We're a start-up selling leak and condition monitoring for subsea wells. Three operators will pay for a trial if we have listening stations on their seabeds next summer, so please design that station. It sits beside the plant, hears sounds up to 50 kHz and gives a source's bearing within 5 degrees, in height as well as around the compass. If one hydrophone dies, we still need the compass bearing. It works at 3,000 m (300 bar) for five years without a visit. The host supplies 24 V, we may draw 3 W, and data goes back by CAN.

A crane lowers it on one hook; allow 5 kN there for swell. Keep it under 260 kg in air, 1.5 m tall without the sling, and inside a 1.7 m circle about the host's post with the cable plugged in (not counting the cable). The post is 114.3 mm across and 78 high, with a 15 x 45° nose and a 20 mm cross hole 44 above the pad. A radial key, 25 wide and 30 high, lies 450 to 550 mm from the post's axis, 30° round from the cross hole. The station must find the post from 30 mm off, sit on one heading only and stay put. An ROV does all of this and may press on the top with 2 kN. It also plugs in the cable, with grips to ISO 13628-8: 450 N to pull the connector, 2.2 kN if the arm leans across it. Sound must get in from all round, but nothing bigger than a 300 mm ball.

We'll build about 30 a year, and each should cost us under 45,000 euros. The maker is a stainless fabrication and machine shop. We can pay for two small moulds at most, and no casting patterns.

The designer's answer:

**What the seabed, the crane and the arm ask**

Four load cases size the station: 300 bar on whatever holds the electronics, 5 kN at the hook, 2 kN down on the top, and 2.2 kN across the cable connector. The last is the awkward one, because the connector stands out on a long lever. Nothing moves under power, so there are no drives. An arm works the latch, the connector and a gate.

**Hearing in three dimensions inside 1.5 m**

Four hydrophones out of one plane fix a direction; a fifth is a spare for any of the lower ones. Four stand on a ring of 830 mm, 90° apart. The fifth hangs under the dome, 442 higher. The closest pair is 464 apart. At 1,500 m/s and 210 kHz sampling, one sample is 7.1 mm of path, or 0.9° over 464.

| Choice | Taken | Dropped, and why |
|---|---|---|
| Canister | lying, top at 335, below every ceramic | standing: floor 80 + canister 575 + plug 64 = 719. Ceramics clear of its shadow, the same 442 rise and the 374 above the upper one make 1,535 |
| Frame | dome of four pipe ribs, 47 kg | box of the same pipe: four 1.2 m uprights, four 0.65 m rails and 1.8 m of cross for the hook make 9.2 m, or 81 kg, so over 260 kg in all, with corners that snag tethers |
| Canister metal | titanium grade 2 | 316: 34 kg more, so over 260 kg; aluminium: pits at its seals beside so much stainless steel |
| Hydrophone wiring | through oil-filled tubes to one connector | five cables: four more connectors to buy and four more holes to seal |
| Hold-down | sprung bolt in the post's cross hole | weight alone: under 2 kN in water, so an arm lifting with 2.2 kN unseats it |

**Keeping 300 bar out**

The canister is 220 across with a 180 bore. It lies on two waists turned to 216, and their shoulders stop it sliding in its cradle. Hoop stress at a waist is 2 × 30 × 108² / (108² − 90²) = 196 MPa. With the end load that is equivalent to 170 MPa, 0.62 of yield. One end is welded shut. The lid has two O-rings in series, with a test port between them.

**A cage that lifts, guards and lets sound in**

The ribs are 60.3 pipe with a 6.5 wall, which gives an M6 screw a full diameter of thread. Taking each rib as a cantilever from the hub, 1,250 N × 385 / 13,376 mm³ = 36 MPa. The lifting pin is 22: 5,000 × 59 / 4 / 1,045 = 71 MPa.

The ROV presses on a crown ring of 25 bar. If one 16 mm strut took all 2 kN, it would see 2,000 × cos 60° × 70 / 402 = 174 MPa of bending and 9 along it, against a yield of 205.

Twelve 12 mm rods make the guard. At a radius of 506 they leave 250 between them; ten would leave 301 and let the ball in. The guard screws on, so it comes off for service.

**Landing on the post**

A 45° funnel, 160 at the mouth, meets a nose 84.3 across: (160 − 84.3) / 2 = 38 mm of capture. If the heading is off, the base band rides on the host's key, and the latch misses its hole. The ROV turns the station by the crown until a notch drops over the key.

The bolt then springs 10 into the post. Even if a 5 kN lift bears on the very end of its 18 mm tip, it bends to 5,000 × 11 / 573 = 96 MPa. The spring gives about 76 N locked and 125 N drawn, well within the arm's 450 N. Drawn and turned a quarter, the bolt stays clear for recovery.

**The arm's 2.2 kN**

The handle's bar is 346 out from the connector's panel. The panel's root is 110 wide and 20 thick: 2,200 × 346 / 7,333 = 104 MPa. At 12 thick it would be 288 and yield. The same push turns the station on its post and puts at most 2,200 × 708 / 497 = 3.1 kN on the notch, or 37 MPa over its 6 × 14 flank.

**Wires in oil**

Three cores from each hydrophone run inside the stalks, the ring and two hoses to a 12-way connector; the grounds share two contacts. This oil stays above sea pressure, so a weep goes outward. An estimated 1.02 litres shrinks by 27 ml and swells by 22. The bought 150 ml compensator starts with 100, which covers both.

If the boots shared that oil, one torn boot would let the sea in to all five hydrophones. So each element's rubber mount is glued in all round and shuts its boot off, with 26 ml of oil of its own. At the relief valve's 1 bar the array's oil pushes a mount with 0.1 × 133 = 13 N, or 0.04 MPa on some 300 mm² of glue. Deep and cold, a boot's oil shrinks by 2.6%, or 0.7 ml. A boot pressed 2 mm flat at mid-length gives up 0.75 × (2 / 11.4)² = 2.3% of the 30 ml in its straight part, which is 0.7 ml, and the element is 3.9 away there.

The host's cable plugs into a wet-mate receptacle. From there an oil-filled lead takes 3.4 turns round the cradle to the lid. Its connector and the array's have different shells and cannot be swapped. Inside, power, link, processor and converter cards stand on an aluminium tray that carries heat to the lid.

**What each piece is made of**

At 30 a year, stock shapes beat tooling. The price aim keeps titanium to the canister and bought fittings; the frame is 316 with anodes.

| Pieces | Material | Process, and what it asks |
|---|---|---|
| Base band, tag plate, straps | 316 | laser-cut flat, then rolled: one radius |
| Floor, feet, panel, cheeks, brackets, tabs, gate lug, arch arm | 316 | laser-cut plate: flat outlines, with a groove milled in the arm |
| Ribs, rods, hoops, bars, manifold, stalks | 316 | rolled or bent: constant section, with the guard rods' feet pressed flat |
| Seat socket, hub, pin, bobbin, latch bolt, guide and collar, hydrophone bodies and sockets, hose tails, fill boss | 316 | turned, some milled: round about one axis |
| Crown struts, latch handle; latch spring | 316 | sawn from round bar; coiled from wire |
| Cards, preamplifiers | FR4 | etched and placed: flat boards |
| Clamp jaws | 316 | milled: open groove |
| Hose sleeves, ferrules | 316 | rings, swaged in place |
| Canister tube, cap, lid | titanium grade 2 | turned |
| Cradle, gate, handle, tray's steady | acetal | cut from plate |
| Tray | aluminium 5052 | laser-cut and bent |
| Boots; element mounts | TPU; NBR | the two small moulds: no undercuts, and draft on the boot |
| Clamp pads, strap liners | EPDM | cut from sheet |

Bought: connectors, compensator, ceramics, three 5 kg anodes, port plugs, relief valve, O-rings, sling, hoses and screws.

**Putting it together and opening it up**

1. Weld and paint the base, then fit latch, cradle and anodes.
2. Build the cards onto the lid, close the canister and test between its O-rings.
3. Strap the canister down and lay in the lead.
4. Fill each boot with oil and swage it on. Wire the hydrophone array, fill it with oil under vacuum and clamp it into the dome.
5. Bolt the dome down with eight M10, plug in the array and screw its compensator to the floor.
6. Screw on the guard, then fit gate, sling and cable plug.

Service runs backwards. The dome lifts off with its array still full of oil, and the canister's lid is jacked off on the bench.

**Check against the brief**

| Target | Verdict |
|---|---|
| 50 kHz, 5° bearing | to be tested; one sample is 0.9° |
| One hydrophone dead | compass bearing kept if an element or its wiring fails, and by the sums if a boot tears, since its glued mount keeps the sea from the other four; losing the upper one leaves up and down in doubt. To be tested before release: a pressure test must show that the boot can follow its own oil as it shrinks, and that the mount stays tight with its boot torn |
| 300 bar | to be pressure-tested; the waists hold by their sum, 170 of 275 MPa |
| Five years | to be tested; anodes 15 kg × 2,000 Ah/kg × 0.8 = 24,000 Ah, 7.3 years at an estimated 0.375 A; boots, glue and seals need an ageing test |
| 24 V, 3 W, CAN | 24 V and CAN to be tested; 3 W isn't shown: 24 V × 0.13 A is 3.1 W, and the 5 V rail's most, 0.8 A, is 4 W, so the cards' draw must be cut and capped |
| 5 kN lift, 2 kN on top | met by the sums, 71 MPa in the pin and 183 in a strut, of 205; welds to be proof-loaded |
| 260 kg | to be weighed; about 230 estimated, but the pieces' volumes point to 250, which leaves little margin; all pieces, hoses and oil must be summed before release, and the floor lightened if they pass 260 |
| 1.5 m tall, 1.7 m circle | met, 1,350 tall; the handle reaches a radius of 730 |
| Find the post from 30 mm | met, 38 |
| One heading, stays put | met by one notch, 26 over the 25 key, and the bolt, 96 of 205 MPa; landing to be tried in a tank |
| 450 N pull, 2.2 kN across | to be tested; the panel's root holds by its sum, 104 MPa, but its slotted upper part, its joint to the floor and the connector are unproven; they must be worked out first, and stiffened if they yield |
| Grips to ISO 13628-8 | 19 mm bars on connector and latch; to be tried with an arm |
| Sound from all round | to be tested; ribs and canister cast some shadow |
| 300 mm ball | met, 250 between rods |
| Two moulds, no patterns | met |
| First units next summer | to be tested; bought connectors set the pace |
| 45,000 euros | not costed, so quotes must come before release; served by 316 stock shapes, titanium only in the canister and bought fittings, and one array connector |

Weak spots still open:
- About 100 N sideways at the gate's lower end bends its 6 mm lug, which must be made thicker.
- The thin rods stop tethers and nudges, not a hard ram; the operators must say if that will do.
- An opened array needs a vacuum tank to refill; we have to ask you who will keep one.
- At depth a boot's own oil sits a little below the sea's pressure, so a weep at its ferrule goes inward and can cost that hydrophone. The ferrule's grip has to be worked out, then soaked at 300 bar.
- 150 boots a year is few for an injection mould, whose price belongs in the costing.

design.py (build123d, millimetres) builds the pieces and their assembly, and ends with product, the parts list, where each made piece names the folder of its shop programs. Its other words: bodies: what moves as one, the first standing still; joins: how the copies of a body hold; joints: a tree, each at 0 in the pose drawn; after: joints that move first; holds_by: the pair that keeps a setting, or hand, or load; stops: copies that meet at the end of a range; springs: their two ends; cables: drawn only; order: each copy with the way it comes from, and how far; show: about six seconds of the product at work; comes_out: pulls right out; slack: loose by nature, but captive; edge: stands at a table's edge; carries: the load of its use; yearly: how many are made in a year; spec: the ratings, loads, sizes and flows of such a product; turn: leaves its place by turning. Part 1 of 3:

FILE: design.py
"""Subsea acoustic listening station: five hydrophones and an electronics canister in a guard cage."""
from math import acos, atan, atan2, cos, degrees, hypot, pi, radians, sin, sqrt

from build123d import *


# Azimuths count from +x. Rib 1 stands on +x, rib 2 on +y, rib 3 on -x, rib 4 on -y.

# ---- Base
BAND_R, BAND_H, BAND_T = 500, 90, 6
BAND_SEAM_AZ, BAND_SEAM_W = 277.5, 1  # root gap of the band's butt weld
FLOOR_TOP, FLOOR_T = 80, 12
FLOOR_R = BAND_R - BAND_T  # the band is drawn tight round the floor before its seam is closed
WINDOW_R0, WINDOW_R1, WINDOW_CORNER = 385, 465, 20
WINDOWS = [(12, 78), (102, 168), (192, 258), (282, 328)]  # from and to azimuth; the plug panel stands after the last
DRAIN_D, DRAIN_R, DRAIN_AZ = 70, 215, (18, 42, 138, 162, 198, 222, 318, 342)  # too small for the host's post
# The host has a post of 4 inch pipe, 114.3 by 78 high, with a nose of 15 x 45 degrees and a cross hole of 20 for the latch, and under the band a radial key, 25 wide and 30 high
SEAT_OD, SEAT_ID, SEAT_H, FUNNEL_H, FUNNEL_RIM = 140, 116, 66, 22, 6  # the 45 degree funnel finds that post from 38 aside, and has centred it when its nose meets the latch
NOTCH_AZ, NOTCH_W, NOTCH_H, NOTCH_FLARE, NOTCH_CORNER = 120, 26, 34, 16, 3  # drops over the key and fixes the heading; 2.2 kN across the plug's handle puts 3.1 kN, or 37 MPa, on its flank
ANODE_AZ, ANODE_R = (45, 135, 225), 315  # under the floor, inside the band
ANODE_L, ANODE_W, ANODE_H, ANODE_DRAFT = 270, 130, 60, 10
ANODE_BAR_L, ANODE_BAR_W, ANODE_BAR_T, ANODE_PITCH = 330, 30, 5, 300
JACK_PARKS = [(-50, 250), (-20, 250)]  # the lid's two jack screws are kept here, in the floor
TAG_AZ0, TAG_AZ1, TAG_Z, TAG_T, TAG_H = 333, 351, 8, 1.5, 80

# ---- Seat latch, along z from the station's axis toward the rear
LATCH_AZ, LATCH_Z, LATCH_TRAVEL = 90, 44, 16
LATCH_D, LATCH_END, LATCH_BORE = 25, 592, 26  # 2.2 kN across its handle bends the bolt to 135 MPa
TIP_D, TIP_Z, TIP_L, TIP_CHAMFER, TIP_HOLE = 18, 47, 33, 3, 19  # it stands 10 into the post; a lift of twice the station's weight bends it to 80 MPa
TEE_D, TEE_L, TEE_Z, TEE_HOLE = 19, 80, 576, 19.2  # grip bar, ISO 13628-8
GUIDE_D, GUIDE_H, GUIDE_SLOT_W, GUIDE_SLOT_H, GUIDE_PARK_H = 44, 21, 7, 15, 3
SPRING_D, SPRING_WIRE, SPRING_COILS, SPRING_FREE, SPRING_L = 39, 3, 5, 80, 55  # 3 N/mm: 76 N locked, 125 N drawn
PUSHER_D, PUSHER_L, PUSHER_BORE, PUSHER_SPIGOT_D = 42, 18, 25.2, 31  # the collar that the spring pushes
CROSS_PIN_D, CROSS_PIN_L, CROSS_PIN_WALL, CROSS_PIN_CHAMFER, CROSS_PIN_SLOT = 6, 40, 1.2, 1.3, 0.72  # ISO 8752
SPRING_Z = sqrt(FLOOR_R**2 - (SPRING_D / 2) ** 2) - SPRING_L
CROSS_PINS_Z = (SPRING_Z - PUSHER_L / 2, BAND_R + GUIDE_H - GUIDE_SLOT_H + CROSS_PIN_D / 2)

# ---- Ribs, hub, lug and crown
RIB_AZ = (0, 90, 180, 270)
RIB_D, RIB_WALL = 60.3, 6.5  # 2 inch pipe; it takes one diameter of M6 thread
RIB_R, RIB_KNEE, RIB_BEND, RIB_ANGLE, RIB_TAIL = 460, 715, 540, 68, 70
RIB_BEVEL = 5  # a groove weld, which lies within the pipe's outline, joins rib and foot
FOOT_T, FOOT_W, FOOT_X0, FOOT_R, FOOT_CORNER, FLOOD_D = 10, 130, 427, 491, 10, 30
FOOT_BOLT_X, FOOT_BOLT_Y = 452, 48  # the dome unbolts from the floor, so that the canister can go in
HUB_D, HUB_Z, HUB_H, HUB_EDGE = 150, 1190, 90, 2
HUB_BORE, HUB_BORE_H, HUB_SOCKET_D, HUB_VENT_D = 70, 62, 60.8, 16  # the ribs flood through the hub, whose air leaves by a hole in its top
RIB_VENT_D, RIB_VENT_R, RIB_VENT_L = 6, 64, 32  # a hole in the hub's top over each rib's end lets out the last air
CHEEK_R, CHEEK_T, CHEEK_GAP, CHEEK_SUNK, CHEEK_HOLE, CHEEK_SLOT_W = 28, 15, 44, 4, 23, 15.4
PIN_Z, PIN_D, PIN_HEAD_D, PIN_HEAD_H, PIN_THREAD, PIN_TAIL, PIN_RELIEF = 1322, 22, 34, 6, 16, 26, 4
PIN_SHANK = CHEEK_GAP + 2 * CHEEK_T + 1  # the nut seats on the pin's shoulder and leaves the cheeks free
PIN_LAND = 2.5  # centres the washer
PIN_CENTRE = 3.5  # depth of the 60 degree centre hole
BOBBIN_D, BOBBIN_BORE, BOBBIN_L = 34, 22.5, CHEEK_GAP - 1
SLING_W, SLING_T, SLING_L, SLING_EYE_R = 38, 7, 440, 5  # one plain loop up to the crane's hook
CROWN_R, CROWN_Z, CROWN_D, STRUT_D, STRUT_L = 242, 1268, 25, 16, 57

# ---- Guard
ROD_D, ROD_KNEE, ROD_BEND, ROD_ANGLE = 12, 735, 530, 55  # cold-drawn bar; about 250 N at mid-span takes a rod to 0.6 of its yield
ROD_R = BAND_R + ROD_D / 2
ROD_AZ = [15 + 30 * i for i in range(10)]
SHORT_ROD_AZ = (315, 345)
ROD_FOOT_Z, ROD_FLAT, ROD_BOLT_Z = 52, 30, 62  # the bolts pass under the floor
ROD_FLAT_T, ROD_FLAT_W, ROD_BLEND = 0.4 * ROD_D, 1.96 * ROD_D, 1.2 * ROD_D  # the feet are as wide as the press leaves them
SHORT_ROD_Z = 284
SHOULDER_ANGLE = 21  # where the shoulder hoop crosses the rods' bend
HOOP_SEAM_AZ = 120  # the rings' butt welds lie midway between two rods
BUMPER_D, BUMPER_Z, BUMPER_AZ0, BUMPER_AZ1 = 22, 299, 273.15, 356.85
RAIL_Z, RAIL_AZ0, RAIL_AZ1 = 422, 283, 347
BUMPER_R, RAIL_R = BAND_R - BUMPER_D / 2, BAND_R - ROD_D / 2
TAB_W, TAB_T, TAB_REACH = 20, 4, 27
TAB_SLOT = 6  # the screw floats 3 each way along it
WELD_GAP = 0.05
GATE_AZ, GATE_Z, GATE_T, GATE_W, GATE_L = 294.5, 272, 14, 33, 188
GATE_HEAD_W, GATE_HEAD_H, GATE_SLOT_L, GATE_CORNER = 58, 16, 26, 4
GATE_LUG_T, GATE_LUG_R, GATE_LUG_FOOT, GATE_HOLE = 6, 9, 9, 6.2
GATE_DISCS, DISC_OD, DISC_ID, DISC_T, DISC_CONE = 6, 12.5, 6.2, 0.7, 0.17  # DIN 2093 A 12.5 in series; each cone is 0.3 when free, so the stack is set 0.8 down and gives 400 N
DISC_H = DISC_T + DISC_CONE
GATE_R = BAND_R + GATE_T / 2

# ---- Hydrophone manifold
TUBE_D, TUBE_WALL, TUBE_BEND = 20, 2, 30
RING_R, RING_Z, RING_AZ0, RING_SWEEP, RING_STRAIGHT = 415, 377, 176, 294, 40
SPOUT_CORNER, SPOUT_L, SPOUT_AZ, SPOUT_DIP = 45, 60, 42, 12  # the outlet turns in and down toward the lid
STALK_H, SOCKET_DEPTH = 63, 15
BRANCH_AZ = (28.5, 208.5, 298.5, 98.5)  # three hydrophones, then the riser to the upper one
BRANCH_X, BRANCH_KNEE, BRANCH_BEND, BRANCH_ANGLE, BRANCH_STUB, BRANCH_TRIM, BRANCH_HOLE = 10, 35, 40, 45, 22, 4, 12
FITTING_D, FITTING_L, SLEEVE_L, ARRAY_HOSE_D, ARRAY_HOSE_BORE = 26, 100, 36, 22, 16  # hose DN 16
SLEEVE_Z = FITTING_L - SLEEVE_L
SLEEVE_BORE, SLEEVE_LIP_D, SLEEVE_LIP_W, SLEEVE_LIP_Z = 20.8, 19.8, 2, 2  # as swaged: the hose's wall is squeezed by 20 per cent
TAIL_COLLAR, TAIL_L, TAIL_WAY, TAIL_BARBS, BARB_DEPTH, BARB_W = 8, 98, 11, (78, 84, 90), 0.5, 2
TUBE_SEAT = TUBE_D + 0.3
BRACKET_X0, BRACKET_X1, BRACKET_W, BRACKET_T = 385, 445, 44, 10
CLAMP_SCREW_X, CLAMP_SCREW_Y = 396, 9
JAW_X0, JAW_X1, JAW_W, JAW_H, JAW_GROOVE = 386, 429, 34, 28, 22.5
PAD_W, PAD_T, PAD_SQUEEZE = 22, 3, 0.7
JAW_DEPTH = TUBE_D + PAD_T - PAD_SQUEEZE
ARCH_X0, ARCH_Y0, ARCH_X1, ARCH_Z, ARCH_DROP, ARCH_TAIL, ARCH_SLOPE = -222, 225, -80, 1124, 54, 115, 44
ARM_W, ARM_T, ARM_OVER, ARM_PITCH, ARM_CORNER = 36, 8, 15, 18, 3
ARM_GROOVE_W, ARM_GROOVE_H = 20, 2  # its two edges sit on the rib, so the arm cannot rock
BOSS_D, BOSS_H, BOSS_CONE, BOSS_SPIGOT_D, BOSS_SPIGOT_L, BOSS_WAY, BOSS_HOLE = 18, 20, 4, 10, 2, 4, 10.1

# ---- Oil compensator, on the floor behind the web
COMP_AT, COMP_D, COMP_L, COMP_AXIS, COMP_FLANGE_D, COMP_FLANGE_L = (-240, 66), 64, 170, 42, 80, 12
COMP_PITCH_X, COMP_PITCH_Y, COMP_FOOT_W, COMP_FOOT_T, COMP_NIPPLE_X, COMP_NIPPLE_L = 110, 80, 16, 6, -30, 50
COMP_VALVE_D, COMP_VALVE_L, COMP_ROD_D, COMP_ROD_L, COMP_VENT_D = 16, 12, 6, 40, 8
OIL_LINE_D, OIL_NIPPLE_D = 8, 12  # hose DN 4, with swaged ends

# ---- Hydrophone, along z from the lower end of its socket
SOCKET_D, SOCKET_L, SOCKET_WAY = 30, 72, 16
SOCKET_NECK_D, SOCKET_NECK_Z, SOCKET_NECK_W = 26, 57, 7
SEAL_BORE, SEAL_BORE_Z, LOCK_BORE, LOCK_BORE_Z, LOCK_Z = 20, 30, 21, 58, 65
BODY_Z, BODY_BORE, SPIGOT_PLAY, NECK_PLAY = 34, 13, 0.08, 0.15
BODY_RINGS, BODY_GROOVE_D, BODY_GROOVE_W = (41, 50), 16.8, 2.7  # O-rings 16 x 2
SHELF_D, SHELF_Z, SHELF_SCREW_Z, BODY_FLOOR_Z = 15, 16, 28, 33  # a half-round shelf carries the board's end and its socket out of the bore
LOCK_GROOVE_D, LOCK_GROOVE_W = 19, 4.5
COLLAR_H, NIPPLE_D, NIPPLE_L, NIPPLE_BARBS = 4, 24, 12, (3, 7)
BOOT_D, BOOT_L, BOOT_DRAFT = 28, 99, 1
BOOT_WALL = (BOOT_D - NIPPLE_D) / 2
FERRULE_D, FERRULE_H, FERRULE_SQUEEZE = 30, 9, 0.3
ELEMENT_D, ELEMENT_L, ELEMENT_TAPER, HEADER_D, HEADER_H, STEM_D = 15, 32, 14, 18, 2, 8
MOUNT_L, MOUNT_FLANGE, MOUNT_PLAY = 8, 3, 0.1  # the element's rubber mount; the glue fills the play
PREAMP_L, PREAMP_W, PREAMP_T = 54, 12, 1
TAG_PITCH, TAG_L, LEAD_X, LEAD_PITCH, LEAD_D, LEAD_BOW = 5, 5, 22, 3.7, 0.8, 3  # two slack leads join the element's tags to the board
GH_X, GH_PITCH, GH_L, GH_W, GH_H, GH_PLUG_OUT = -24.2, 1.25, 4.05, 7, 4.25, 2.5  # JST GH, side entry
BOOT_Z = SOCKET_L + COLLAR_H
ELEMENT_Z = BOOT_Z + NIPPLE_L
PREAMP_Z = SHELF_Z + PREAMP_L / 2
PREAMP_HOLE = (SHELF_SCREW_Z - PREAMP_Z, 0)

# ---- Canister, along z from the front end of its tube
CAN_D, CAN_BORE, CAN_L, CAN_Y, CAN_Z = 220, 180, 510, -245, 225
WAIST_D, WAIST_PLAY = 216, 1  # turned true for saddles and straps, which stop on its shoulders; at 300 bar outside, the equivalent stress there is 170 MPa, 0.62 of yield
CAN_SEAT_D, CAN_SEAT_L, CAN_LEAD, CAN_WELD = 184, 38, 4, 3
CAP_RIM, CAP_DOME, CAP_SPIGOT, CAP_PLAY = 12, 28, 25, 0.2
LID_T, LID_SPIGOT, LID_PLAY = 25, 34, 0.11  # H8/f7
LID_RINGS, LID_GROOVE_D, LID_GROOVE_W = (-24.5, -11.5), 176, 6.6  # O-rings 175 x 5
LID_PCD, LID_SCREWS, LID_SCREW_AZ = 202, 12, 15
LEAD_AT, ARRAY_AT, PURGE_AT, TEST_AT, RELIEF_AT, BOND_AT = (30, 10), (-30, 55), (-62, 8), (0, -70), (-22, 0), (-55, -45)
PENETRATOR_HOLE, PORT_WAY, TEST_WAY = 20.5, 4, 2.5
PENETRATOR_BORE, PENETRATOR_BORE_L, PENETRATOR_MOUTH, PENETRATOR_FLOOR = 24, 12, 25.5, 1  # reamed H7 for the bulkhead's piston, with the drill's cone as its floor
PENETRATOR_PISTON, PENETRATOR_RING_Z, PENETRATOR_GROOVE_D, PENETRATOR_GROOVE_W = 11, -5.5, 20.8, 2.7  # O-ring 20 x 2, in series with the face O-ring
PORT_THREAD, PORT_PITCH, PORT_BORE, PORT_BORE_L, PORT_MOUTH = 8, 1, 10, 7.5, 11  # the bore is reamed H7, and the thread lies behind it
PORT_HEAD_D, PORT_HEAD_H, PORT_PISTON, PORT_STEM, PORT_PLAY, RELIEF_H = 18, 4, 7, 14.5, 0.05, 22
PORT_RING_Z, PORT_GROOVE_D, PORT_GROOVE_W = -3.5, 7.6, 2.1  # O-ring 7.5 x 1.5 on the piston, squeezed by 20 per cent
PORT_FACE_D, PORT_FACE_DEPTH = 12, 1.15  # O-ring 12 x 1.5 under the head, squeezed by 23 per cent; the sea presses it on its groove's inner wall
ELBOW_FLANGE_D, ELBOW_FLANGE_H, ELBOW_D, ELBOW_H, ELBOW_AXIS, ELBOW_TAIL_D, ELBOW_TAIL, ELBOW_SHANK = 44, 8, 36, 64, 46, 32, 55, 75
LEAD_SHELL, ARRAY_SHELL = (32, 22, 180), (27, 18, 90)  # the dry-mate connectors' thread (pitch 1.5), bore and key angle; neither plug can enter the other's bulkhead
MATE_Z, MATE_DEPTH, MATE_KEY, MATE_NIPPLE_L = 22, 12, 3, 35
MATE_COLLAR_W, MATE_COLLAR_H, MATE_NUT_WALL, MATE_NUT_Z, MATE_LIP = 3, 3, 4, 10, 3
TRAY_Y, TRAY_W, TRAY_L, TRAY_T, TRAY_BEND, TRAY_FLANGE, TRAY_CORNER = -45, 140, 420, 3, 4, 33, 5
TRAY_SCREW_X, TRAY_SCREW_H = (-45, 0, 45), 22
STEADY_D, STEADY_T, DRYER_AT, STEADY_VENT_D, STEADY_VENTS = 179, 16, (0, 30), 40, ((-50, 25), (50, 25))
CARD_L, CARD_W, CARD_T, CARD_CORNER, CARD_INSET, POST_H = 110, 80, 1.6, 3, 5, 10
CARD_Y = {"Power card": 70, "Link card": 162, "Processor card": 254, "Converter card": 346}
CARD_HOLES = [(sx * (CARD_L / 2 - CARD_INSET), sy * (CARD_W / 2 - CARD_INSET)) for sx in (-1, 1) for sy in (-1, 1)]
SOCKETS_4 = [("Power card", 30, -20), ("Power card", -30, 30), ("Link card", 30, -30), ("Link card", 25, 30), ("Processor card", -30, -30), ("Processor card", 25, -30)]
SOCKETS_10 = [("Processor card", 0, 30), ("Converter card", 0, -30)]
SOCKETS_12 = [("Converter card", 0, 30)]
XH_PITCH, XH_W, XH_H, XH_PLUG_H = 2.5, 5.75, 7, 10  # JST XH

# ---- Cradle
SADDLE_T, SADDLE_HALF, SADDLE_TOP, SADDLE_Y = 30, 165, 195, (0, 190)  # the straps' legs end 5 clear of the saddles, so the nuts draw them tight: 3 N m gives 2 kN, and the liner keeps it up
WEB_HALF, WEB_TOP, WEB_SHOULDER, WEB_CORNER = 414, 245, 200, 10
WEB_SLOTS = [(-385, 110), (-343, 177), (265, 121)]  # open at the top: x of each, and the height of the lowest turn that lies in it
SLOT_W, SLOT_MOUTH, SLOT_LIP, SLOT_EDGE = 31, 25, 12, 4  # the hose is squeezed in past the lips, which keep it there
WEB_SCREW_X, SADDLE_SCREW_X = (-290, -190, 190, 380), (-60, 60)
STRAP_W, STRAP_T, STRAP_LEG, STRAP_SLOT_W, STRAP_SLOT_L = 25, 5, 25, 8.2, 22
STUD_D, STUD_L = 8, 170  # in line with the leg, so 2 kN only stretches them: 24 MPa in the strap, 55 in the stud
LINER_W, LINER_T, LINER_ANGLE, LINER_SQUEEZE = SADDLE_T, 4, 170, 0.5  # 40 Shore A
STRAP_R = WAIST_D / 2 + LINER_T - LINER_SQUEEZE
STUD_X = STRAP_R + STRAP_T / 2
FLOOR_BOND_AT = (55, 235)

# ---- Wet-mate connector, along z from the front of its panel
PLUG_AT, PLUG_AZ, PLUG_RISE, PLUG_ROLL = (418, -146, 181), 290, 12, -32
PANEL_R, PANEL_H, PANEL_LEFT, PANEL_RIGHT, PANEL_HOLE, PANEL_SLOT_W = 62, 99, 68, 42, 51, 33
PANEL_T = 20  # 2.2 kN across the handle (ISO 13628-8) bends its root to 100 MPa, half of yield
FLANGE_D, FLANGE_T, FLANGE_PCD = 105, 10, 84
RIM_D, RIM_W, RIM_H, RIM_RELIEF_D = 96, 9, 8, 15  # the raised ring in which the screws' heads lie
SHELL_D, SHELL_L, NOSE_D, NOSE_L, BACK_D, BACK_L, BACK_AXIS, BACK_TAIL = 66, 110, 54, 80, 50, 70, 50, 45
PLUG_D, PLUG_L, NECK_D, NECK_L, YOKE_T = 62, 155, 36, 20, 8
OUTLET_Z, OUTLET_D, OUTLET_NUT_D, OUTLET_NUT_L, OUTLET_L = 240, 26, 34, 60, 150
HANDLE_L, HANDLE_W, HANDLE_H, HANDLE_BAR, HANDLE_BASE, HANDLE_ARM, HANDLE_CORNER, HANDLE_EDGE, HANDLE_SCREW = 125, 30, 63, 19, 12, 19, 6, 1.5, 52  # D-handle, ISO 13628-8
HANDLE_Z = SHELL_L + PLUG_L + NECK_L + YOKE_T
HANDLE_VENT_D = 5  # from the bar's face into each screw's hole

# ---- Hoses
HOSE_D, WRAP_D, JOINER_D, WIRE_D, WIRE_LANE = 28, 31, 35, 1, 4
COIL_X, COIL_A, COIL_B = -60, 325, 385
COIL = [(300, 0, 178), (270, 0, 178), (240, 8, 177), (195, 42, 177), (165, 42, 177), (120, 36, 112), (90, 28, 95), (60, 8, 95), (15, 0, 121), (-15, 0, 121), (-60, 0, 95), (-135, 0, 95),
        (-165, 0, 110), (-195, 0, 110), (-300, 0, 124), (-345, 0, 149), (-375, 0, 149), (-420, 0, 123), (-495, 0, 123), (-525, 0, 138), (-555, 0, 138), (-660, 0, 152),
        (-705, 0, 177), (-725, 0, 177), (-750, 0, 212), (-780, 0, 236), (-810, 0, 243), (-840, 6, 237), (-885, 42, 207), (-915, 42, 207)]  # angle, inset, height
SPIRAL_D, SPIRAL_STRANDS, RISER_PITCH, TAIL_PITCH = 4, 3, 15, 16
JUMPER = [(245, -25, -33), (500, -140, -17), (753, -183, 0), (1109, -62, 36), (1406, 305, 59), (1520, 520, 64)]  # run, height, slope

# ---- Threads: pitch and clearance hole
PITCH = {3: 0.5, 4: 0.7, 5: 0.8, 6: 1, 8: 1.25, 10: 1.5, 16: 2}
CLEAR = {3: 3.2, 5: 5.5, 6: 6.6, 8: 9, 10: 11}
WIDE = {6: 7}  # ISO 273 coarse, in the guard
WASHER_T = {6: 1.6, 8: 1.6, 10: 2, 16: 3}  # ISO 7089
UP, DOWN = (Align.CENTER, Align.CENTER, Align.MIN), (Align.CENTER, Align.CENTER, Align.MAX)
LID_TAP, CHASSIS_TAP, BOND_TAP, PORT_TAP = (18, 22), (16, 19), (11, 14), (16, 18)  # depths of thread and drill
SADDLE_TAP, HANDLE_TAP, JAW_TAP = (26, 31), (20, 24), (14, 18)


def radial(r, az, z=0):
    return Vector(r * cos(radians(az)), r * sin(radians(az)), z)


def frame(origin, z_dir, x_dir=None):
    return Plane(origin=origin, x_dir=x_dir, z_dir=z_dir).location


def spin(az):
    return Rot(0, 0, az)


def arc_point(centre, radius, angle):
    return centre[0] + radius * cos(radians(angle)), centre[1] + radius * sin(radians(angle))


RIB_CENTRE, ROD_CENTRE = (RIB_R - RIB_BEND, RIB_KNEE), (ROD_R - ROD_BEND, ROD_KNEE)
RIB_CREST = RIB_BEND + RIB_D / 2
RIB_Z, SEAT_Z = FLOOR_TOP + FOOT_T, FLOOR_TOP - FLOOR_T - SEAT_H


def on_rib(angle, radius):
    """A place on the bend of rib 1: z points outward, x up the rib."""
    r, z = arc_point(RIB_CENTRE, radius, angle)
    return frame((r, 0, z), (cos(radians(angle)), 0, sin(radians(angle))), (-sin(radians(angle)), 0, cos(radians(angle))))


def from_rib_centre(point):
    dr, dz = point[0] - RIB_CENTRE[0], point[1] - RIB_CENTRE[1]
    return hypot(dr, dz), degrees(atan2(dz, dr))


def tab_angle(hoop):
    """Where a tab lies on the rib so that its end meets the hoop."""
    (far, angle), corner, gap = from_rib_centre(hoop), hypot(RIB_CREST + TAB_T, TAB_REACH), ROD_D / 2 + WELD_GAP
    return angle - degrees(acos((corner**2 + far**2 - gap**2) / (2 * corner * far)) + atan(TAB_REACH / (RIB_CREST + TAB_T)))


SHOULDER_HOOP = arc_point(ROD_CENTRE, ROD_BEND - ROD_D + 0.04, SHOULDER_ANGLE)
TOP_HOOP = arc_point(arc_point(ROD_CENTRE, ROD_BEND, ROD_ANGLE), ROD_D / 2 + WELD_GAP, ROD_ANGLE + 90)
STRUT_ANGLE = from_rib_centre((CROWN_R, CROWN_Z))[1]
RIB_END = on_rib(RIB_ANGLE, RIB_BEND) * Pos(RIB_TAIL, 0, 0) * Rot(0, -90, 0)  # z points back along the rib
TAB_SEATS = [on_rib(tab_angle(hoop), RIB_CREST) for hoop in (SHOULDER_HOOP, TOP_HOOP)]
BUMPER_SEAT = frame((RIB_R + RIB_D / 2, 0, BUMPER_Z), (1, 0, 0), (0, -1, 0))
ARM_PLANE = sqrt((RIB_BEND - sqrt(RIB_D**2 - ARM_GROOVE_W**2) / 2) ** 2 - (ARM_W / 2) ** 2)
ARM_SEAT = on_rib(ARCH_SLOPE, ARM_PLANE) * Rot(180, 0, 0)  # z points into the cage
ARM_HOLES = [(-ARM_PITCH / 2, 0), (ARM_PITCH / 2, 0)]
RIB_TAPS = [*TAB_SEATS, BUMPER_SEAT, *(ARM_SEAT * Pos(*p, ARM_PLANE - RIB_BEND + RIB_D / 2) for p in ARM_HOLES)]
ARCH_Y1 = RIB_CENTRE[0] + (ARM_PLANE - ARM_T / 2 - (ARCH_Z - RIB_KNEE) * sin(radians(ARCH_SLOPE))) / cos(radians(ARCH_SLOPE))
ARCH_RUN = Vector(ARCH_X1 - ARCH_X0, ARCH_Y1 - ARCH_Y0, 0)
ARCH_WAY = Vector(0, sin(radians(ARCH_SLOPE)), -cos(radians(ARCH_SLOPE)))
RING_AZ1 = RING_AZ0 + RING_SWEEP
SPOUT_KNEE = radial(RING_R, RING_AZ0) + radial(SPOUT_CORNER, RING_AZ0 - 90)
SPOUT_WAY = radial(cos(radians(SPOUT_DIP)), SPOUT_AZ, -sin(radians(SPOUT_DIP)))
RING_START = SPOUT_KNEE + SPOUT_WAY * SPOUT_L
REAR_STALK = radial(RING_R, RING_AZ1) + radial(RING_STRAIGHT + TUBE_BEND, RING_AZ1 + 90)
FOOT_BOLTS = [(FOOT_BOLT_X, -FOOT_BOLT_Y), (FOOT_BOLT_X, FOOT_BOLT_Y)]
SADDLE_SCREWS = [(x, SADDLE_Y[0]) for x in WEB_SCREW_X] + [(x, SADDLE_Y[1]) for x in SADDLE_SCREW_X]
STUDS = [(x, y) for y in SADDLE_Y for x in (-STUD_X, STUD_X)]
COMP_HOLES = [(sx * COMP_PITCH_X / 2, sy * COMP_PITCH_Y / 2) for sx in (-1, 1) for sy in (-1, 1)]
COMP_SCREWS = [(COMP_AT[0] + x, COMP_AT[1] + y) for x, y in COMP_HOLES]
ANODES = [frame(radial(ANODE_R, az, FLOOR_TOP - FLOOR_T), (0, 0, -1), radial(1, az + 90)) for az in ANODE_AZ]
ANODE_BOLTS = [place * Pos(x, 0, ANODE_BAR_T) for place in ANODES for x in (-ANODE_PITCH / 2, ANODE_PITCH / 2)]
FLOOR_TAPS = [*JACK_PARKS, *((place.position.X, place.position.Y) for place in ANODE_BOLTS)]  # M8
WAIST_Z = [y - CAN_Y for y in SADDLE_Y]
CLAMP_SCREWS = [(CLAMP_SCREW_X, -CLAMP_SCREW_Y), (CLAMP_SCREW_X, CLAMP_SCREW_Y)]
FLANGE_SCREWS = [arc_point((0, 0), FLANGE_PCD / 2, 45 + 90 * i) for i in range(4)]
LID_HOLES = [arc_point((0, 0), LID_PCD / 2, LID_SCREW_AZ + 360 / LID_SCREWS * i) for i in range(LID_SCREWS)]
JACK_HOLES = [(-LID_PCD / 2, 0), (LID_PCD / 2, 0)]  # the jack screws, threaded to the head, lift the lid by 35 here, which frees its whole spigot
CHASSIS_SCREWS = [(x, TRAY_Y + TRAY_SCREW_H) for x in TRAY_SCREW_X]
POSTS = [(x, at + y) for at in CARD_Y.values() for x, y in CARD_HOLES]
TEST_Z = sum(LID_RINGS) / 2


def bore(places, d, depth):
    """Flat-ended holes into the faces at these places."""
    with Locations(*places):
        Cylinder(d / 2, depth, align=DOWN, mode=Mode.SUBTRACT)


def tap(places, d, depths, pitch=None):
    """Blind tapped holes: the thread, and the tap drill beyond it."""
    bore(places, d - (pitch or PITCH[d]), depths[1])
    bore(places, d, depths[0])


def port(places):
    """Seats for a plug with two O-rings: a reamed bore with a lead-in, then the thread."""
    tap(places, PORT_THREAD, PORT_TAP, PORT_PITCH)
    bore(places, PORT_BORE, PORT_BORE_L)
    with Locations(*places):
        Cone(PORT_BORE / 2, PORT_MOUTH / 2, (PORT_MOUTH - PORT_BORE) / 2, align=DOWN, mode=Mode.SUBTRACT)


def turned(points):
    """The half section of a turned piece, from (radius, z) corners."""
    with BuildSketch(Plane.XZ, mode=Mode.PRIVATE) as section:
        Polygon(*points, align=None)
    return section.sketch


def grooves(middles, outside, root, width):
    return [p for z in middles for p in ((outside / 2, z - width / 2), (root / 2, z - width / 2), (root / 2, z + width / 2), (outside / 2, z + width / 2))]


def pipe_section(origin, way, d, wall=None):
    with BuildSketch(Plane(origin=origin, z_dir=way), mode=Mode.PRIVATE) as section:
        Circle(d / 2)
        if wall:
            Circle(d / 2 - wall, mode=Mode.SUBTRACT)
    return section.sketch


# ======================================================================== Base
def key_notch():
    """The notch in the band's lower edge, with a flared mouth."""
    half = NOTCH_W / 2
    with BuildSketch(mode=Mode.PRIVATE) as notch:
        Polygon((-half - NOTCH_FLARE - 1, -1), (half + NOTCH_FLARE + 1, -1), (half, NOTCH_FLARE), (half, NOTCH_H), (-half, NOTCH_H), (-half, NOTCH_FLARE), align=None)
        fillet(notch.vertices().group_by(Axis.Y)[-1], NOTCH_CORNER)
    return notch.sketch


def make_base_band():
    with BuildPart() as band:
        with BuildSketch():
            Circle(BAND_R)
            Circle(BAND_R - BAND_T, mode=Mode.SUBTRACT)
            with Locations(spin(BAND_SEAM_AZ) * Pos(BAND_R, 0)):
                Rectangle(4 * BAND_T, BAND_SEAM_W, mode=Mode.SUBTRACT)
        extrude(amount=BAND_H)
        bore([frame(radial(BAND_R + 1, az, ROD_BOLT_Z), radial(1, az)) for az in ROD_AZ], 6, BAND_T + 2)
        bore([frame(radial(BAND_R + 1, LATCH_AZ, LATCH_Z), radial(1, LATCH_AZ))], LATCH_BORE, BAND_T + 2)
        extrude(spin(NOTCH_AZ) * (Plane.YZ * key_notch()), amount=BAND_R + 1, mode=Mode.SUBTRACT)
    return band.part


def make_floor():
    with BuildPart() as floor:
        Cylinder(FLOOR_R, FLOOR_T, align=UP)
        with BuildSketch() as windows:
            for start, end in WINDOWS:
                with BuildLine():
                    inner, outer = (CenterArc((0, 0), r, start, end - start) for r in (WINDOW_R0, WINDOW_R1))
                    Line(inner @ 0, outer @ 0)
                    Line(inner @ 1, outer @ 1)
                make_face()
            fillet(windows.vertices(), WINDOW_CORNER)
        extrude(amount=FLOOR_T, mode=Mode.SUBTRACT)
        with Locations(*(radial(DRAIN_R, az) for az in DRAIN_AZ)):
            Hole(DRAIN_D / 2)
        Hole(SEAT_ID / 2)
        with PolarLocations(0, len(RIB_AZ)):
            with Locations((RIB_R, 0)):
                Hole(FLOOD_D / 2)
            with Locations(*FOOT_BOLTS):
                Hole(10 / 2)
        with Locations(*SADDLE_SCREWS):
            Hole(CLEAR[10] / 2)
        with Locations(*FLOOR_TAPS):
            Hole(8 / 2)
        with Locations(*STUDS):
            Hole(CLEAR[STUD_D] / 2)
        with Locations(FLOOR_BOND_AT, *COMP_SCREWS):
            Hole(6 / 2)
    return floor.part


def make_seat_socket():
    """The station is lowered straight over the host's post. If its heading is off, the band rides on the key."""
    inside, outside = SEAT_ID / 2, SEAT_OD / 2
    rim = inside + FUNNEL_H + FUNNEL_RIM
    with BuildPart() as seat:
        revolve(turned([(inside + FUNNEL_H, 0), (rim, 0), (rim, FUNNEL_RIM), (outside, FUNNEL_RIM + rim - outside), (outside, SEAT_H), (inside, SEAT_H), (inside, FUNNEL_H)]), Axis.Z)
        bore([frame((outside, 0, LATCH_Z - SEAT_Z), (1, 0, 0))], TIP_HOLE, outside)
    return seat.part


def cross_holes(heights, d, across):
    bore([frame((across / 2, 0, z), (1, 0, 0)) for z in heights], d, across)


def make_latch_bolt():
    """The post's nose pushes it back, and it springs into the post's cross hole once the station is down and on its heading. Its tip is coated with PTFE, so that it slides on the nose and in the socket."""
    tip, r = TIP_D / 2, LATCH_D / 2
    with BuildPart() as bolt:
        revolve(turned([(0, TIP_Z), (tip - TIP_CHAMFER, TIP_Z), (tip, TIP_Z + TIP_CHAMFER), (tip, TIP_Z + TIP_L), (r, TIP_Z + TIP_L + r - tip), (r, LATCH_END - 1), (r - 1, LATCH_END), (0, LATCH_END)]), Axis.Z)
        cross_holes(CROSS_PINS_Z, CROSS_PIN_D, LATCH_D + 2)
        cross_holes([TEE_Z], TEE_HOLE, LATCH_D + 2)
    return bolt.part


def make_latch_handle():
    with BuildPart() as tee:
        Cylinder(TEE_D / 2, TEE_L)
    return tee.part


def make_latch_guide():
    """The bolt's outer pin rests in the deep slot. For recovery the bolt is drawn and turned a quarter: the pin then lies in the shallow slot, and holds it 12 back, clear of the post."""
    with BuildPart() as guide:
        Cylinder(GUIDE_D / 2, GUIDE_H, align=UP)
        Hole(LATCH_BORE / 2)
        chamfer(guide.edges().group_by(Axis.Z)[-1], 1)
        with Locations((0, 0, GUIDE_H)):
            Box(GUIDE_D, GUIDE_SLOT_W, GUIDE_SLOT_H, align=DOWN, mode=Mode.SUBTRACT)
            Box(GUIDE_SLOT_W, GUIDE_D, GUIDE_PARK_H, align=DOWN, mode=Mode.SUBTRACT)
    return guide.part


def make_latch_collar():
    """Pinned to the bolt. Its spigot guides the spring, and meets the band before the spring is solid."""
    with BuildPart() as collar:
        Cylinder(PUSHER_D / 2, PUSHER_L, align=DOWN)
        Cylinder(PUSHER_SPIGOT_D / 2, SPRING_L - LATCH_TRAVEL, align=UP)
        Hole(PUSHER_BORE / 2)
        chamfer([*collar.edges().group_by(Axis.Z)[0], *collar.edges().group_by(Axis.Z)[-1]], 0.5)
        cross_holes([-PUSHER_L / 2], CROSS_PIN_D, PUSHER_D + 2)
    return collar.part


def make_latch_spring():
    with BuildPart() as spring:
        Cylinder(SPRING_D / 2, SPRING_L, align=UP)
        Hole(SPRING_D / 2 - SPRING_WIRE)
    return spring.part


def make_tag_plate():
    with BuildPart() as tag:
        revolve(turned([(BAND_R, 0), (BAND_R + TAG_T, 0), (BAND_R + TAG_T, TAG_H), (BAND_R, TAG_H)]), Axis.Z, TAG_AZ1 - TAG_AZ0)
    return tag.part


def make_plug_panel():
    with BuildPart() as panel:
        with BuildSketch():
            with BuildLine():
                Polyline((-PANEL_R, 0), (-PANEL_LEFT, -PANEL_H), (PANEL_RIGHT, -PANEL_H), (PANEL_R, -PANEL_H / 3), (PANEL_R, 0))
                CenterArc((0, 0), PANEL_R, 0, 180)
            make_face()
            Circle(PANEL_HOLE / 2, mode=Mode.SUBTRACT)
            Rectangle(PANEL_LEFT, PANEL_SLOT_W, align=(Align.MAX, Align.CENTER), mode=Mode.SUBTRACT)  # the receptacle goes in with its hose on
        extrude(amount=-PANEL_T)
        bore(FLANGE_SCREWS, 8, PANEL_T)
    return panel.part


# ======================================================================== Dome
def make_rib():
    with BuildPart() as rib:
        with BuildLine(Plane.XZ) as path:
            Line((RIB_R, RIB_Z), (RIB_R, RIB_KNEE))
            CenterArc(RIB_CENTRE, RIB_BEND, 0, RIB_ANGLE)
            PolarLine(arc_point(RIB_CENTRE, RIB_BEND, RIB_ANGLE), RIB_TAIL, RIB_ANGLE + 90)
        sweep(pipe_section((RIB_R, 0, RIB_Z), (0, 0, 1), RIB_D, RIB_WALL), path.line)
        chamfer(rib.edges().filter_by(GeomType.CIRCLE).filter_by(lambda e: abs(e.radius - RIB_D / 2) < 0.01).sort_by(lambda e: e.arc_center.Z)[::3], RIB_BEVEL)
        bore([seat * Pos(0, 0, 1) for seat in RIB_TAPS], 6, RIB_WALL + 4)  # all four ribs are drilled alike, and the spare holes stay open
    return rib.part


def make_rib_foot():
    with BuildPart() as foot:
        with BuildSketch() as outline:
            Circle(FOOT_R)
            with Locations((FOOT_X0, 0)):
                Rectangle(FOOT_R, FOOT_W, align=(Align.MIN, Align.CENTER), mode=Mode.INTERSECT)
            fillet(outline.vertices().filter_by(lambda v: abs(v.Y) > 1), FOOT_CORNER)
        extrude(amount=FOOT_T)
        with Locations((RIB_R, 0)):
            Hole(FLOOD_D / 2)
        with Locations(*FOOT_BOLTS):
            Hole(CLEAR[10] / 2)
    return foot.part


def make_hub():
    with BuildPart() as hub:
        Cylinder(HUB_D / 2, HUB_H, align=UP)
        chamfer(hub.edges().filter_by(GeomType.CIRCLE), HUB_EDGE)
        Cylinder(HUB_BORE / 2, HUB_BORE_H, align=UP, mode=Mode.SUBTRACT)
        Hole(HUB_VENT_D / 2)
        bore([radial(RIB_VENT_R, az, HUB_H) for az in RIB_AZ], RIB_VENT_D, RIB_VENT_L)
        with Locations(*(Pos(0, 0, -HUB_Z) * spin(az) * RIB_END for az in RIB_AZ)):
            Cylinder(HUB_SOCKET_D / 2, HUB_D / 2, align=UP, mode=Mode.SUBTRACT)
            with Locations((-RIB_D / 4, 0)):
                Cylinder(HUB_VENT_D / 2, HUB_BORE / 2, align=DOWN, mode=Mode.SUBTRACT)
        with BuildSketch(Plane.XY.offset(HUB_H)):  # the cheeks stand in these slots
            with GridLocations(0, CHEEK_GAP + CHEEK_T, 1, 2):
                SlotCenterToCenter(2 * CHEEK_R, CHEEK_SLOT_W)
        extrude(amount=-CHEEK_SUNK, mode=Mode.SUBTRACT)
    return hub.part


def make_lug_cheek():
    with BuildPart() as cheek:
        with BuildSketch():
            Circle(CHEEK_R)
            Rectangle(2 * CHEEK_R, PIN_Z - HUB_Z - HUB_H + CHEEK_SUNK, align=(Align.CENTER, Align.MAX))
        extrude(amount=CHEEK_T)
        Hole(CHEEK_HOLE / 2)
    return cheek.part


def make_lifting_pin():
    root = PIN_THREAD / 2 - 0.75 * PITCH[PIN_THREAD]
    with BuildPart() as pin:
        revolve(turned([(0, -PIN_HEAD_H), (PIN_HEAD_D / 2 - 1, -PIN_HEAD_H), (PIN_HEAD_D / 2, 1 - PIN_HEAD_H), (PIN_HEAD_D / 2, 0), (PIN_D / 2, 0), (PIN_D / 2, PIN_SHANK - 0.5), (PIN_D / 2 - 0.5, PIN_SHANK),
                        (PIN_THREAD / 2, PIN_SHANK), *grooves([PIN_SHANK + PIN_LAND + PIN_RELIEF / 2], PIN_THREAD, 2 * root, PIN_RELIEF), (PIN_THREAD / 2, PIN_SHANK + PIN_TAIL - 1.5), (root, PIN_SHANK + PIN_TAIL),
                        (PIN_CENTRE / sqrt(3), PIN_SHANK + PIN_TAIL), (0, PIN_SHANK + PIN_TAIL - PIN_CENTRE)]), Axis.Z)
    return pin.part


def make_bobbin():
    with BuildPart() as bobbin:
        Cylinder(BOBBIN_D / 2, BOBBIN_L, align=UP)
        chamfer(bobbin.edges().filter_by(GeomType.CIRCLE), 1)
        Hole(BOBBIN_BORE / 2)
    return bobbin.part


def make_sling():
    with BuildPart() as sling:
        with BuildSketch(Plane.XZ):
            for grow, mode in ((SLING_T, Mode.ADD), (0, Mode.SUBTRACT)):
                low, high = BOBBIN_D / 2 + 0.1 + grow, SLING_EYE_R + grow
                lean = 90 - degrees(acos((low - high) / SLING_L))
                with BuildLine() as loop:
                    bight = CenterArc((0, 0), low, 180 - lean, 180 + 2 * lean)
                    eye = CenterArc((0, SLING_L), high, lean, 180 - 2 * lean)
                    Line(bight @ 1, eye @ 0)
                    Line(eye @ 1, bight @ 0)
                make_face(mode=mode)
        extrude(amount=SLING_W / 2, both=True)
        fillet(sling.edges().filter_by(Plane.XZ), 2.5)
    return sling.part


def make_hoop(r, d, angle=360):
    with BuildPart() as hoop:
        revolve(pipe_section((r, 0, 0), (0, 1, 0), d), Axis.Z, angle)
    return hoop.part


def make_crown_ring():
    return make_hoop(CROWN_R, CROWN_D)


def make_crown_strut():
    with BuildPart() as strut:
        Cylinder(STRUT_D / 2, STRUT_L, align=UP)
    return strut.part


# ======================================================================== Guard
def make_rod(foot_z, bolt_z=None):
    """A guard rod; its foot is pressed flat toward the cage."""
    round_z = foot_z + ROD_FLAT + ROD_BLEND
    with BuildPart() as rod:
        with BuildLine(Plane.XZ) as path:
            Line((ROD_R, round_z), (ROD_R, ROD_KNEE))
            CenterArc(ROD_CENTRE, ROD_BEND, 0, ROD_ANGLE)
        sweep(pipe_section((ROD_R, 0, round_z), (0, 0, 1), ROD_D), path.line)
        with BuildSketch(Plane.XY.offset(foot_z + ROD_FLAT)) as flat:
            with Locations((BAND_R + ROD_FLAT_T / 2, 0)):
                Rectangle(ROD_FLAT_T, ROD_FLAT_W)
        extrude(amount=-ROD_FLAT)
        loft([flat.sketch, pipe_section((ROD_R, 0, round_z), (0, 0, 1), ROD_D)], ruled=True)
        if bolt_z:
            bore([frame((ROD_R, 0, bolt_z), (1, 0, 0))], WIDE[6], ROD_D)
    return rod.part


def make_guard_rod():
    return make_rod(ROD_FOOT_Z, ROD_BOLT_Z)


def make_short_guard_rod():
    return make_rod(SHORT_ROD_Z)


def make_shoulder_hoop():
    return make_hoop(SHOULDER_HOOP[0], ROD_D)


def make_top_hoop():
    return make_hoop(TOP_HOOP[0], ROD_D)


def make_bumper_bar():
    return make_hoop(BUMPER_R, BUMPER_D, BUMPER_AZ1 - BUMPER_AZ0)


def make_guard_rail():
    return make_hoop(RAIL_R, ROD_D, RAIL_AZ1 - RAIL_AZ0)


def make_guard_tab():
    with BuildPart() as tab:
        with BuildSketch():
            SlotCenterToCenter(TAB_SLOT, TAB_W)
            Rectangle(TAB_REACH, TAB_W, align=(Align.MIN, Align.CENTER))
            SlotCenterToCenter(TAB_SLOT, WIDE[6], mode=Mode.SUBTRACT)
        extrude(amount=TAB_T)
    return tab.part


GATE_LUG_REACH = hypot(GATE_R - BUMPER_R, BUMPER_Z - GATE_Z)
GATE_LUG_LEAN = degrees(atan2(BUMPER_Z - GATE_Z, BUMPER_R - GATE_R))


def make_gate_lug():
    with BuildPart() as lug:
        with BuildSketch():
            Circle(GATE_LUG_R)
            Rectangle(GATE_LUG_REACH - GATE_LUG_FOOT / 2, 2 * GATE_LUG_FOOT, align=(Align.MIN, Align.CENTER))
            with Locations((GATE_LUG_REACH, 0)):
                Circle(BUMPER_D / 2 + WELD_GAP, mode=Mode.SUBTRACT)
        extrude(amount=GATE_LUG_T)
        Hole(GATE_HOLE / 2)
    return lug.part


def make_gate():
    """Bars the opening in front of the coil. Disc springs squeeze its two ears on the lug with 0.9 N m of friction, so it stays where the manipulator leaves it."""
    with BuildPart() as gate:
        with BuildSketch(Plane.XY.offset(-GATE_T / 2)) as outline:
            Rectangle(GATE_HEAD_W, GATE_HEAD_H)
            Rectangle(GATE_W, GATE_L, align=(Align.CENTER, Align.MAX))
            fillet(outline.vertices().filter_by(lambda v: abs(v.X) < GATE_HEAD_W / 2 - 1), GATE_CORNER)
        extrude(amount=GATE_T)
        with BuildSketch(Plane.XY.offset(-GATE_T / 2)):
            SlotOverall(2 * GATE_SLOT_L, GATE_LUG_T, rotation=90)
        extrude(amount=GATE_T, mode=Mode.SUBTRACT)
        bore([frame((GATE_HEAD_W / 2, 0, 0), (1, 0, 0))], GATE_HOLE, GATE_HEAD_W)
    return gate.part


# ======================================================================== Manifold
def manifold_path():
    with BuildLine() as path:
        FilletPolyline(RING_START, SPOUT_KNEE, radial(RING_R, RING_AZ0), radius=TUBE_BEND)
        CenterArc((0, 0), RING_R, RING_AZ0, RING_SWEEP)
        FilletPolyline(radial(RING_R, RING_AZ1), REAR_STALK, REAR_STALK + (0, 0, STALK_H), radius=TUBE_BEND)
    return path.wire()


def make_manifold():
    with BuildPart() as manifold:
        sweep(pipe_section(RING_START, SPOUT_WAY, TUBE_D, TUBE_WALL), manifold_path())
        bore([radial(RING_R, az, TUBE_D / 2 + 1) for az in BRANCH_AZ], BRANCH_HOLE, TUBE_D / 2)
    return manifold.part


def make_branch_stalk():
    """Sweeps into the manifold the way its wire runs. The origin is on the manifold's centre line, under the hole."""
    centre = (BRANCH_X - BRANCH_BEND, BRANCH_KNEE)
    with BuildPart() as branch:
        with BuildLine(Plane.XZ) as path:
            Line((BRANCH_X, STALK_H), (BRANCH_X, BRANCH_KNEE))
            CenterArc(centre, BRANCH_BEND, 0, -BRANCH_ANGLE)
            PolarLine(arc_point(centre, BRANCH_BEND, -BRANCH_ANGLE), BRANCH_STUB, -90 - BRANCH_ANGLE)
        sweep(pipe_section((BRANCH_X, 0, STALK_H), (0, 0, -1), TUBE_D, TUBE_WALL), path.line)
        split(bisect_by=Plane.XY.offset(BRANCH_TRIM), keep=Keep.TOP)
        with Locations((0, 0, WELD_GAP)):
            Cylinder(TUBE_D / 2, 2 * BRANCH_BEND, rotation=(0, 90, 0), mode=Mode.SUBTRACT)
    return branch.part


def arch_path():
    with BuildLine() as path:
        FilletPolyline((0, 0, -ARCH_DROP), (0, 0, 0), ARCH_RUN, ARCH_RUN + ARCH_WAY * ARCH_TAIL, radius=TUBE_BEND)
    return path.wire()


def make_arched_stalk():
    with BuildPart() as arch:
        sweep(pipe_section((0, 0, -ARCH_DROP), (0, 0, 1), TUBE_D, TUBE_WALL), arch_path())
        bore([ARCH_RUN / 2 + (0, 0, TUBE_D / 2 + 1)], BOSS_HOLE, TUBE_D / 2)
    return arch.part


ARM_L = -ARCH_X1 - TUBE_D / 2 - WELD_GAP


def make_arch_arm():
    with BuildPart() as arm:
        with BuildSketch() as outline:
            with Locations((0, -ARM_OVER)):
                Rectangle(ARM_W, ARM_L + ARM_OVER, align=(Align.CENTER, Align.MIN))
            fillet(outline.vertices().group_by(Axis.Y)[0], ARM_CORNER)
        extrude(amount=ARM_T)
        Box(ARM_W, ARM_GROOVE_W, ARM_GROOVE_H, align=UP, mode=Mode.SUBTRACT)
        with Locations(*ARM_HOLES):
            Hole(CLEAR[6] / 2)
    return arm.part


def make_fill_boss():
    """The array's highest point: the air is drawn off here, and the oil is topped up."""
    with BuildPart() as boss:
        revolve(turned([(BOSS_WAY / 2, -BOSS_SPIGOT_L), (BOSS_SPIGOT_D / 2, -BOSS_SPIGOT_L), (BOSS_SPIGOT_D / 2, 0), (BOSS_D / 2, BOSS_CONE), (BOSS_D / 2, BOSS_H - 0.5), (BOSS_D / 2 - 0.5, BOSS_H), (BOSS_WAY / 2, BOSS_H)]), Axis.Z)
        port([(0, 0, BOSS_H)])
    return boss.part

def make_hose_tail():
    """Welded on a tube's end; its grooved nipple goes into the hose."""
    r, collar, nipple = FITTING_D / 2, SLEEVE_Z + TAIL_COLLAR, ARRAY_HOSE_BORE / 2
    with BuildPart() as tail:
        revolve(turned([(TUBE_SEAT / 2, 0), (r - 0.5, 0), (r, 0.5), (r, SLEEVE_Z), (SLEEVE_BORE / 2, SLEEVE_Z), *grooves([SLEEVE_Z + SLEEVE_LIP_Z + SLEEVE_LIP_W / 2], SLEEVE_BORE, SLEEVE_LIP_D, SLEEVE_LIP_W),
                        (SLEEVE_BORE / 2, collar), (nipple, collar), *grooves(TAIL_BARBS, ARRAY_HOSE_BORE, ARRAY_HOSE_BORE - 2 * BARB_DEPTH, BARB_W), (nipple, TAIL_L - 3), (nipple - 1, TAIL_L),
                        (TAIL_WAY / 2, TAIL_L), (TAIL_WAY / 2, SOCKET_DEPTH), (TUBE_SEAT / 2, SOCKET_DEPTH)]), Axis.Z)
    return tail.part


def make_hose_sleeve():
    """Swaged over hose and tail; its lip locks in the tail's collar."""
    with BuildPart() as sleeve:
        revolve(turned([(FITTING_D / 2, SLEEVE_L), (FITTING_D / 2, 0), (SLEEVE_BORE / 2, 0), *grooves([SLEEVE_LIP_Z + SLEEVE_LIP_W / 2], SLEEVE_BORE, SLEEVE_LIP_D, SLEEVE_LIP_W), (SLEEVE_BORE / 2, SLEEVE_L)]), Axis.Z)
    return sleeve.part


def make_clamp_bracket():
    with BuildPart() as bracket:
        with BuildSketch() as outline:
            with Locations((BRACKET_X0, 0)):
                Rectangle(BRACKET_X1 - BRACKET_X0, BRACKET_W, align=(Align.MIN, Align.CENTER))
            fillet(outline.vertices().group_by(Axis.X)[0], 5)
            with Locations((RIB_R, 0)):
                Circle(RIB_D / 2 + WELD_GAP, mode=Mode.SUBTRACT)
        extrude(amount=BRACKET_T)
        with Locations(*CLAMP_SCREWS):
            Hole(CLEAR[6] / 2)
    return bracket.part


def make_clamp_jaw():
    """Seats on the bracket; its pad presses the manifold up against it, which ties the manifold to the anodes."""
    with BuildPart() as jaw:
        with Locations(((JAW_X0 + JAW_X1) / 2, 0)):
            Box(JAW_X1 - JAW_X0, JAW_W, JAW_H, align=DOWN)
        with Locations((RING_R, 0)):
            Box(JAW_GROOVE, JAW_W, JAW_DEPTH, align=DOWN, mode=Mode.SUBTRACT)
        tap(CLAMP_SCREWS, 6, JAW_TAP)
    return jaw.part


def make_clamp_pad():
    with BuildPart() as pad:
        Box(PAD_W, JAW_W, PAD_T, align=UP)
    return pad.part


# ======================================================================== Hydrophone
def make_hydrophone_socket():
    with BuildPart() as socket:
        revolve(turned([(TUBE_SEAT / 2, 0), (SOCKET_D / 2 - 2, 0), (SOCKET_D / 2, 2), *grooves([SOCKET_NECK_Z], SOCKET_D, SOCKET_NECK_D, SOCKET_NECK_W),
                        (SOCKET_D / 2, SOCKET_L - 0.5), (SOCKET_D / 2 - 0.5, SOCKET_L), (LOCK_BORE / 2 + 0.5, SOCKET_L), (LOCK_BORE / 2, SOCKET_L - 0.5),
                        (LOCK_BORE / 2, LOCK_BORE_Z), (SEAL_BORE / 2, LOCK_BORE_Z - 1.5), (SEAL_BORE / 2, SEAL_BORE_Z), (SOCKET_WAY / 2, SEAL_BORE_Z), (SOCKET_WAY / 2, SOCKET_DEPTH), (TUBE_SEAT / 2, SOCKET_DEPTH)]), Axis.Z)
        bore([frame((SOCKET_D / 2, 0, LOCK_Z), (1, 0, 0))], 4, SOCKET_D / 2)
    return socket.part


def make_hydrophone_body():
    """The preamplifier is screwed to the shelf, which takes the force of mating; the plug's latch lies in the open, 17 beyond the spigot."""
    spigot, neck, shelf = SEAL_BORE - SPIGOT_PLAY, LOCK_BORE - NECK_PLAY, SHELF_D / 2
    with BuildPart() as body:
        revolve(turned([(0, SHELF_Z), (shelf - 0.5, SHELF_Z), (shelf, SHELF_Z + 0.5), (shelf, BODY_Z), (spigot / 2 - 0.5, BODY_Z), (spigot / 2, BODY_Z + 1.5), *grooves(BODY_RINGS, spigot, BODY_GROOVE_D, BODY_GROOVE_W),
                        (spigot / 2, LOCK_BORE_Z + 1), (neck / 2, LOCK_BORE_Z + 1.5), *grooves([LOCK_Z], neck, LOCK_GROOVE_D, LOCK_GROOVE_W), (neck / 2, SOCKET_L), (SOCKET_D / 2, SOCKET_L), (SOCKET_D / 2, BOOT_Z), (NIPPLE_D / 2, BOOT_Z),
                        *grooves([BOOT_Z + z for z in NIPPLE_BARBS], NIPPLE_D, NIPPLE_D - 2 * BARB_DEPTH, BARB_W), (NIPPLE_D / 2, ELEMENT_Z - 1.5), (NIPPLE_D / 2 - 0.5, ELEMENT_Z),
                        (BODY_BORE / 2, ELEMENT_Z), (BODY_BORE / 2, BODY_FLOOR_Z), (0, BODY_FLOOR_Z)]), Axis.Z)
        with Locations((0, -PREAMP_T / 2, SHELF_Z)):
            Box(SEAL_BORE, SEAL_BORE, BODY_Z - SHELF_Z, align=(Align.CENTER, Align.MIN, Align.MIN), mode=Mode.SUBTRACT)
        bore([frame((0, 0, SHELF_SCREW_Z), (0, 1, 0))], 3, SHELF_D)
    return body.part


def boot_section(d, length):
    with BuildSketch(Plane.XZ, mode=Mode.PRIVATE) as section:
        with BuildLine():
            dome = CenterArc((0, length - d / 2 + BOOT_DRAFT), d / 2 - BOOT_DRAFT, 0, 90)
            Polyline(dome @ 1, (0, 0), (d / 2, 0), dome @ 0)
        make_face()
    return section.sketch


def make_boot():
    """Clear polyurethane, which lets sound through as water does. It is closed, and holds 26 ml of oil of its own."""
    with BuildPart() as boot:
        revolve(boot_section(BOOT_D, BOOT_L), Axis.Z)
        revolve(boot_section(NIPPLE_D, BOOT_L - BOOT_WALL), Axis.Z, mode=Mode.SUBTRACT)
    return boot.part


def make_boot_ferrule():
    """As swaged: it squeezes the boot into the nipple's grooves."""
    with BuildPart() as ferrule:
        Cylinder(FERRULE_D / 2, FERRULE_H, align=UP)
        Hole(BOOT_D / 2 - FERRULE_SQUEEZE)
    return ferrule.part


def make_element_mount():
    """Rubber of 40 Shore A, and all that holds the element: it rings near 440 Hz and keeps the frame's noise above that from the ceramic. Glued all round, it shuts the boot's oil off from the array's, so a torn boot costs one hydrophone only."""
    with BuildPart() as mount:
        Cylinder(HEADER_D / 2, MOUNT_FLANGE, align=UP)
        Cylinder((BODY_BORE - MOUNT_PLAY) / 2, MOUNT_L, align=DOWN)
        chamfer(mount.edges().group_by(Axis.Z)[0], 0.5)
        Hole((STEM_D + MOUNT_PLAY) / 2)
    return mount.part


def make_ceramic_element():
    with BuildPart() as element:
        Cylinder(HEADER_D / 2, HEADER_H, align=UP)
        Cylinder(STEM_D / 2, MOUNT_FLANGE + MOUNT_L, align=DOWN)
        Cylinder(ELEMENT_D / 2, HEADER_H + ELEMENT_L, align=UP)
        fillet(element.edges().group_by(Axis.Z)[-1], 3)
        with Locations((0, 0, HEADER_H)):
            Cone(HEADER_D / 2, ELEMENT_D / 2, ELEMENT_TAPER, align=UP)
        with Locations(*((x, PREAMP_T / 2 + 0.25, -MOUNT_FLANGE - MOUNT_L) for x in (-TAG_PITCH / 2, TAG_PITCH / 2))):  # two solder tags
            Box(1.5, 0.5, TAG_L, align=DOWN)
    return element.part


def make_preamplifier():
    with BuildPart() as board:
        with BuildSketch():
            RectangleRounded(PREAMP_L, PREAMP_W, 1)
        extrude(amount=PREAMP_T)
        with Locations(PREAMP_HOLE):
            Hole(CLEAR[3] / 2)
    return board.part


# ======================================================================== Canister
def make_canister_tube():
    with BuildPart() as tube:
        revolve(turned([(CAN_SEAT_D / 2, 0), (CAN_D / 2 - CAN_WELD, 0), (CAN_D / 2, CAN_WELD), *grooves(WAIST_Z, CAN_D, WAIST_D, SADDLE_T + WAIST_PLAY),
                        (CAN_D / 2, CAN_L - 1), (CAN_D / 2 - 1, CAN_L), (CAN_SEAT_D / 2 + 1.4, CAN_L), (CAN_SEAT_D / 2, CAN_L - CAN_LEAD),
                        (CAN_SEAT_D / 2, CAN_L - CAN_SEAT_L), (CAN_BORE / 2, CAN_L - CAN_SEAT_L - 2), (CAN_BORE / 2, CAP_SPIGOT + 4), (CAN_SEAT_D / 2, CAP_SPIGOT + 2)]), Axis.Z)
        tap([(x, y, CAN_L) for x, y in LID_HOLES], 8, LID_TAP)
    return tube.part


CAP_SPHERE = ((CAN_D / 2) ** 2 + CAP_DOME**2) / (2 * CAP_DOME)
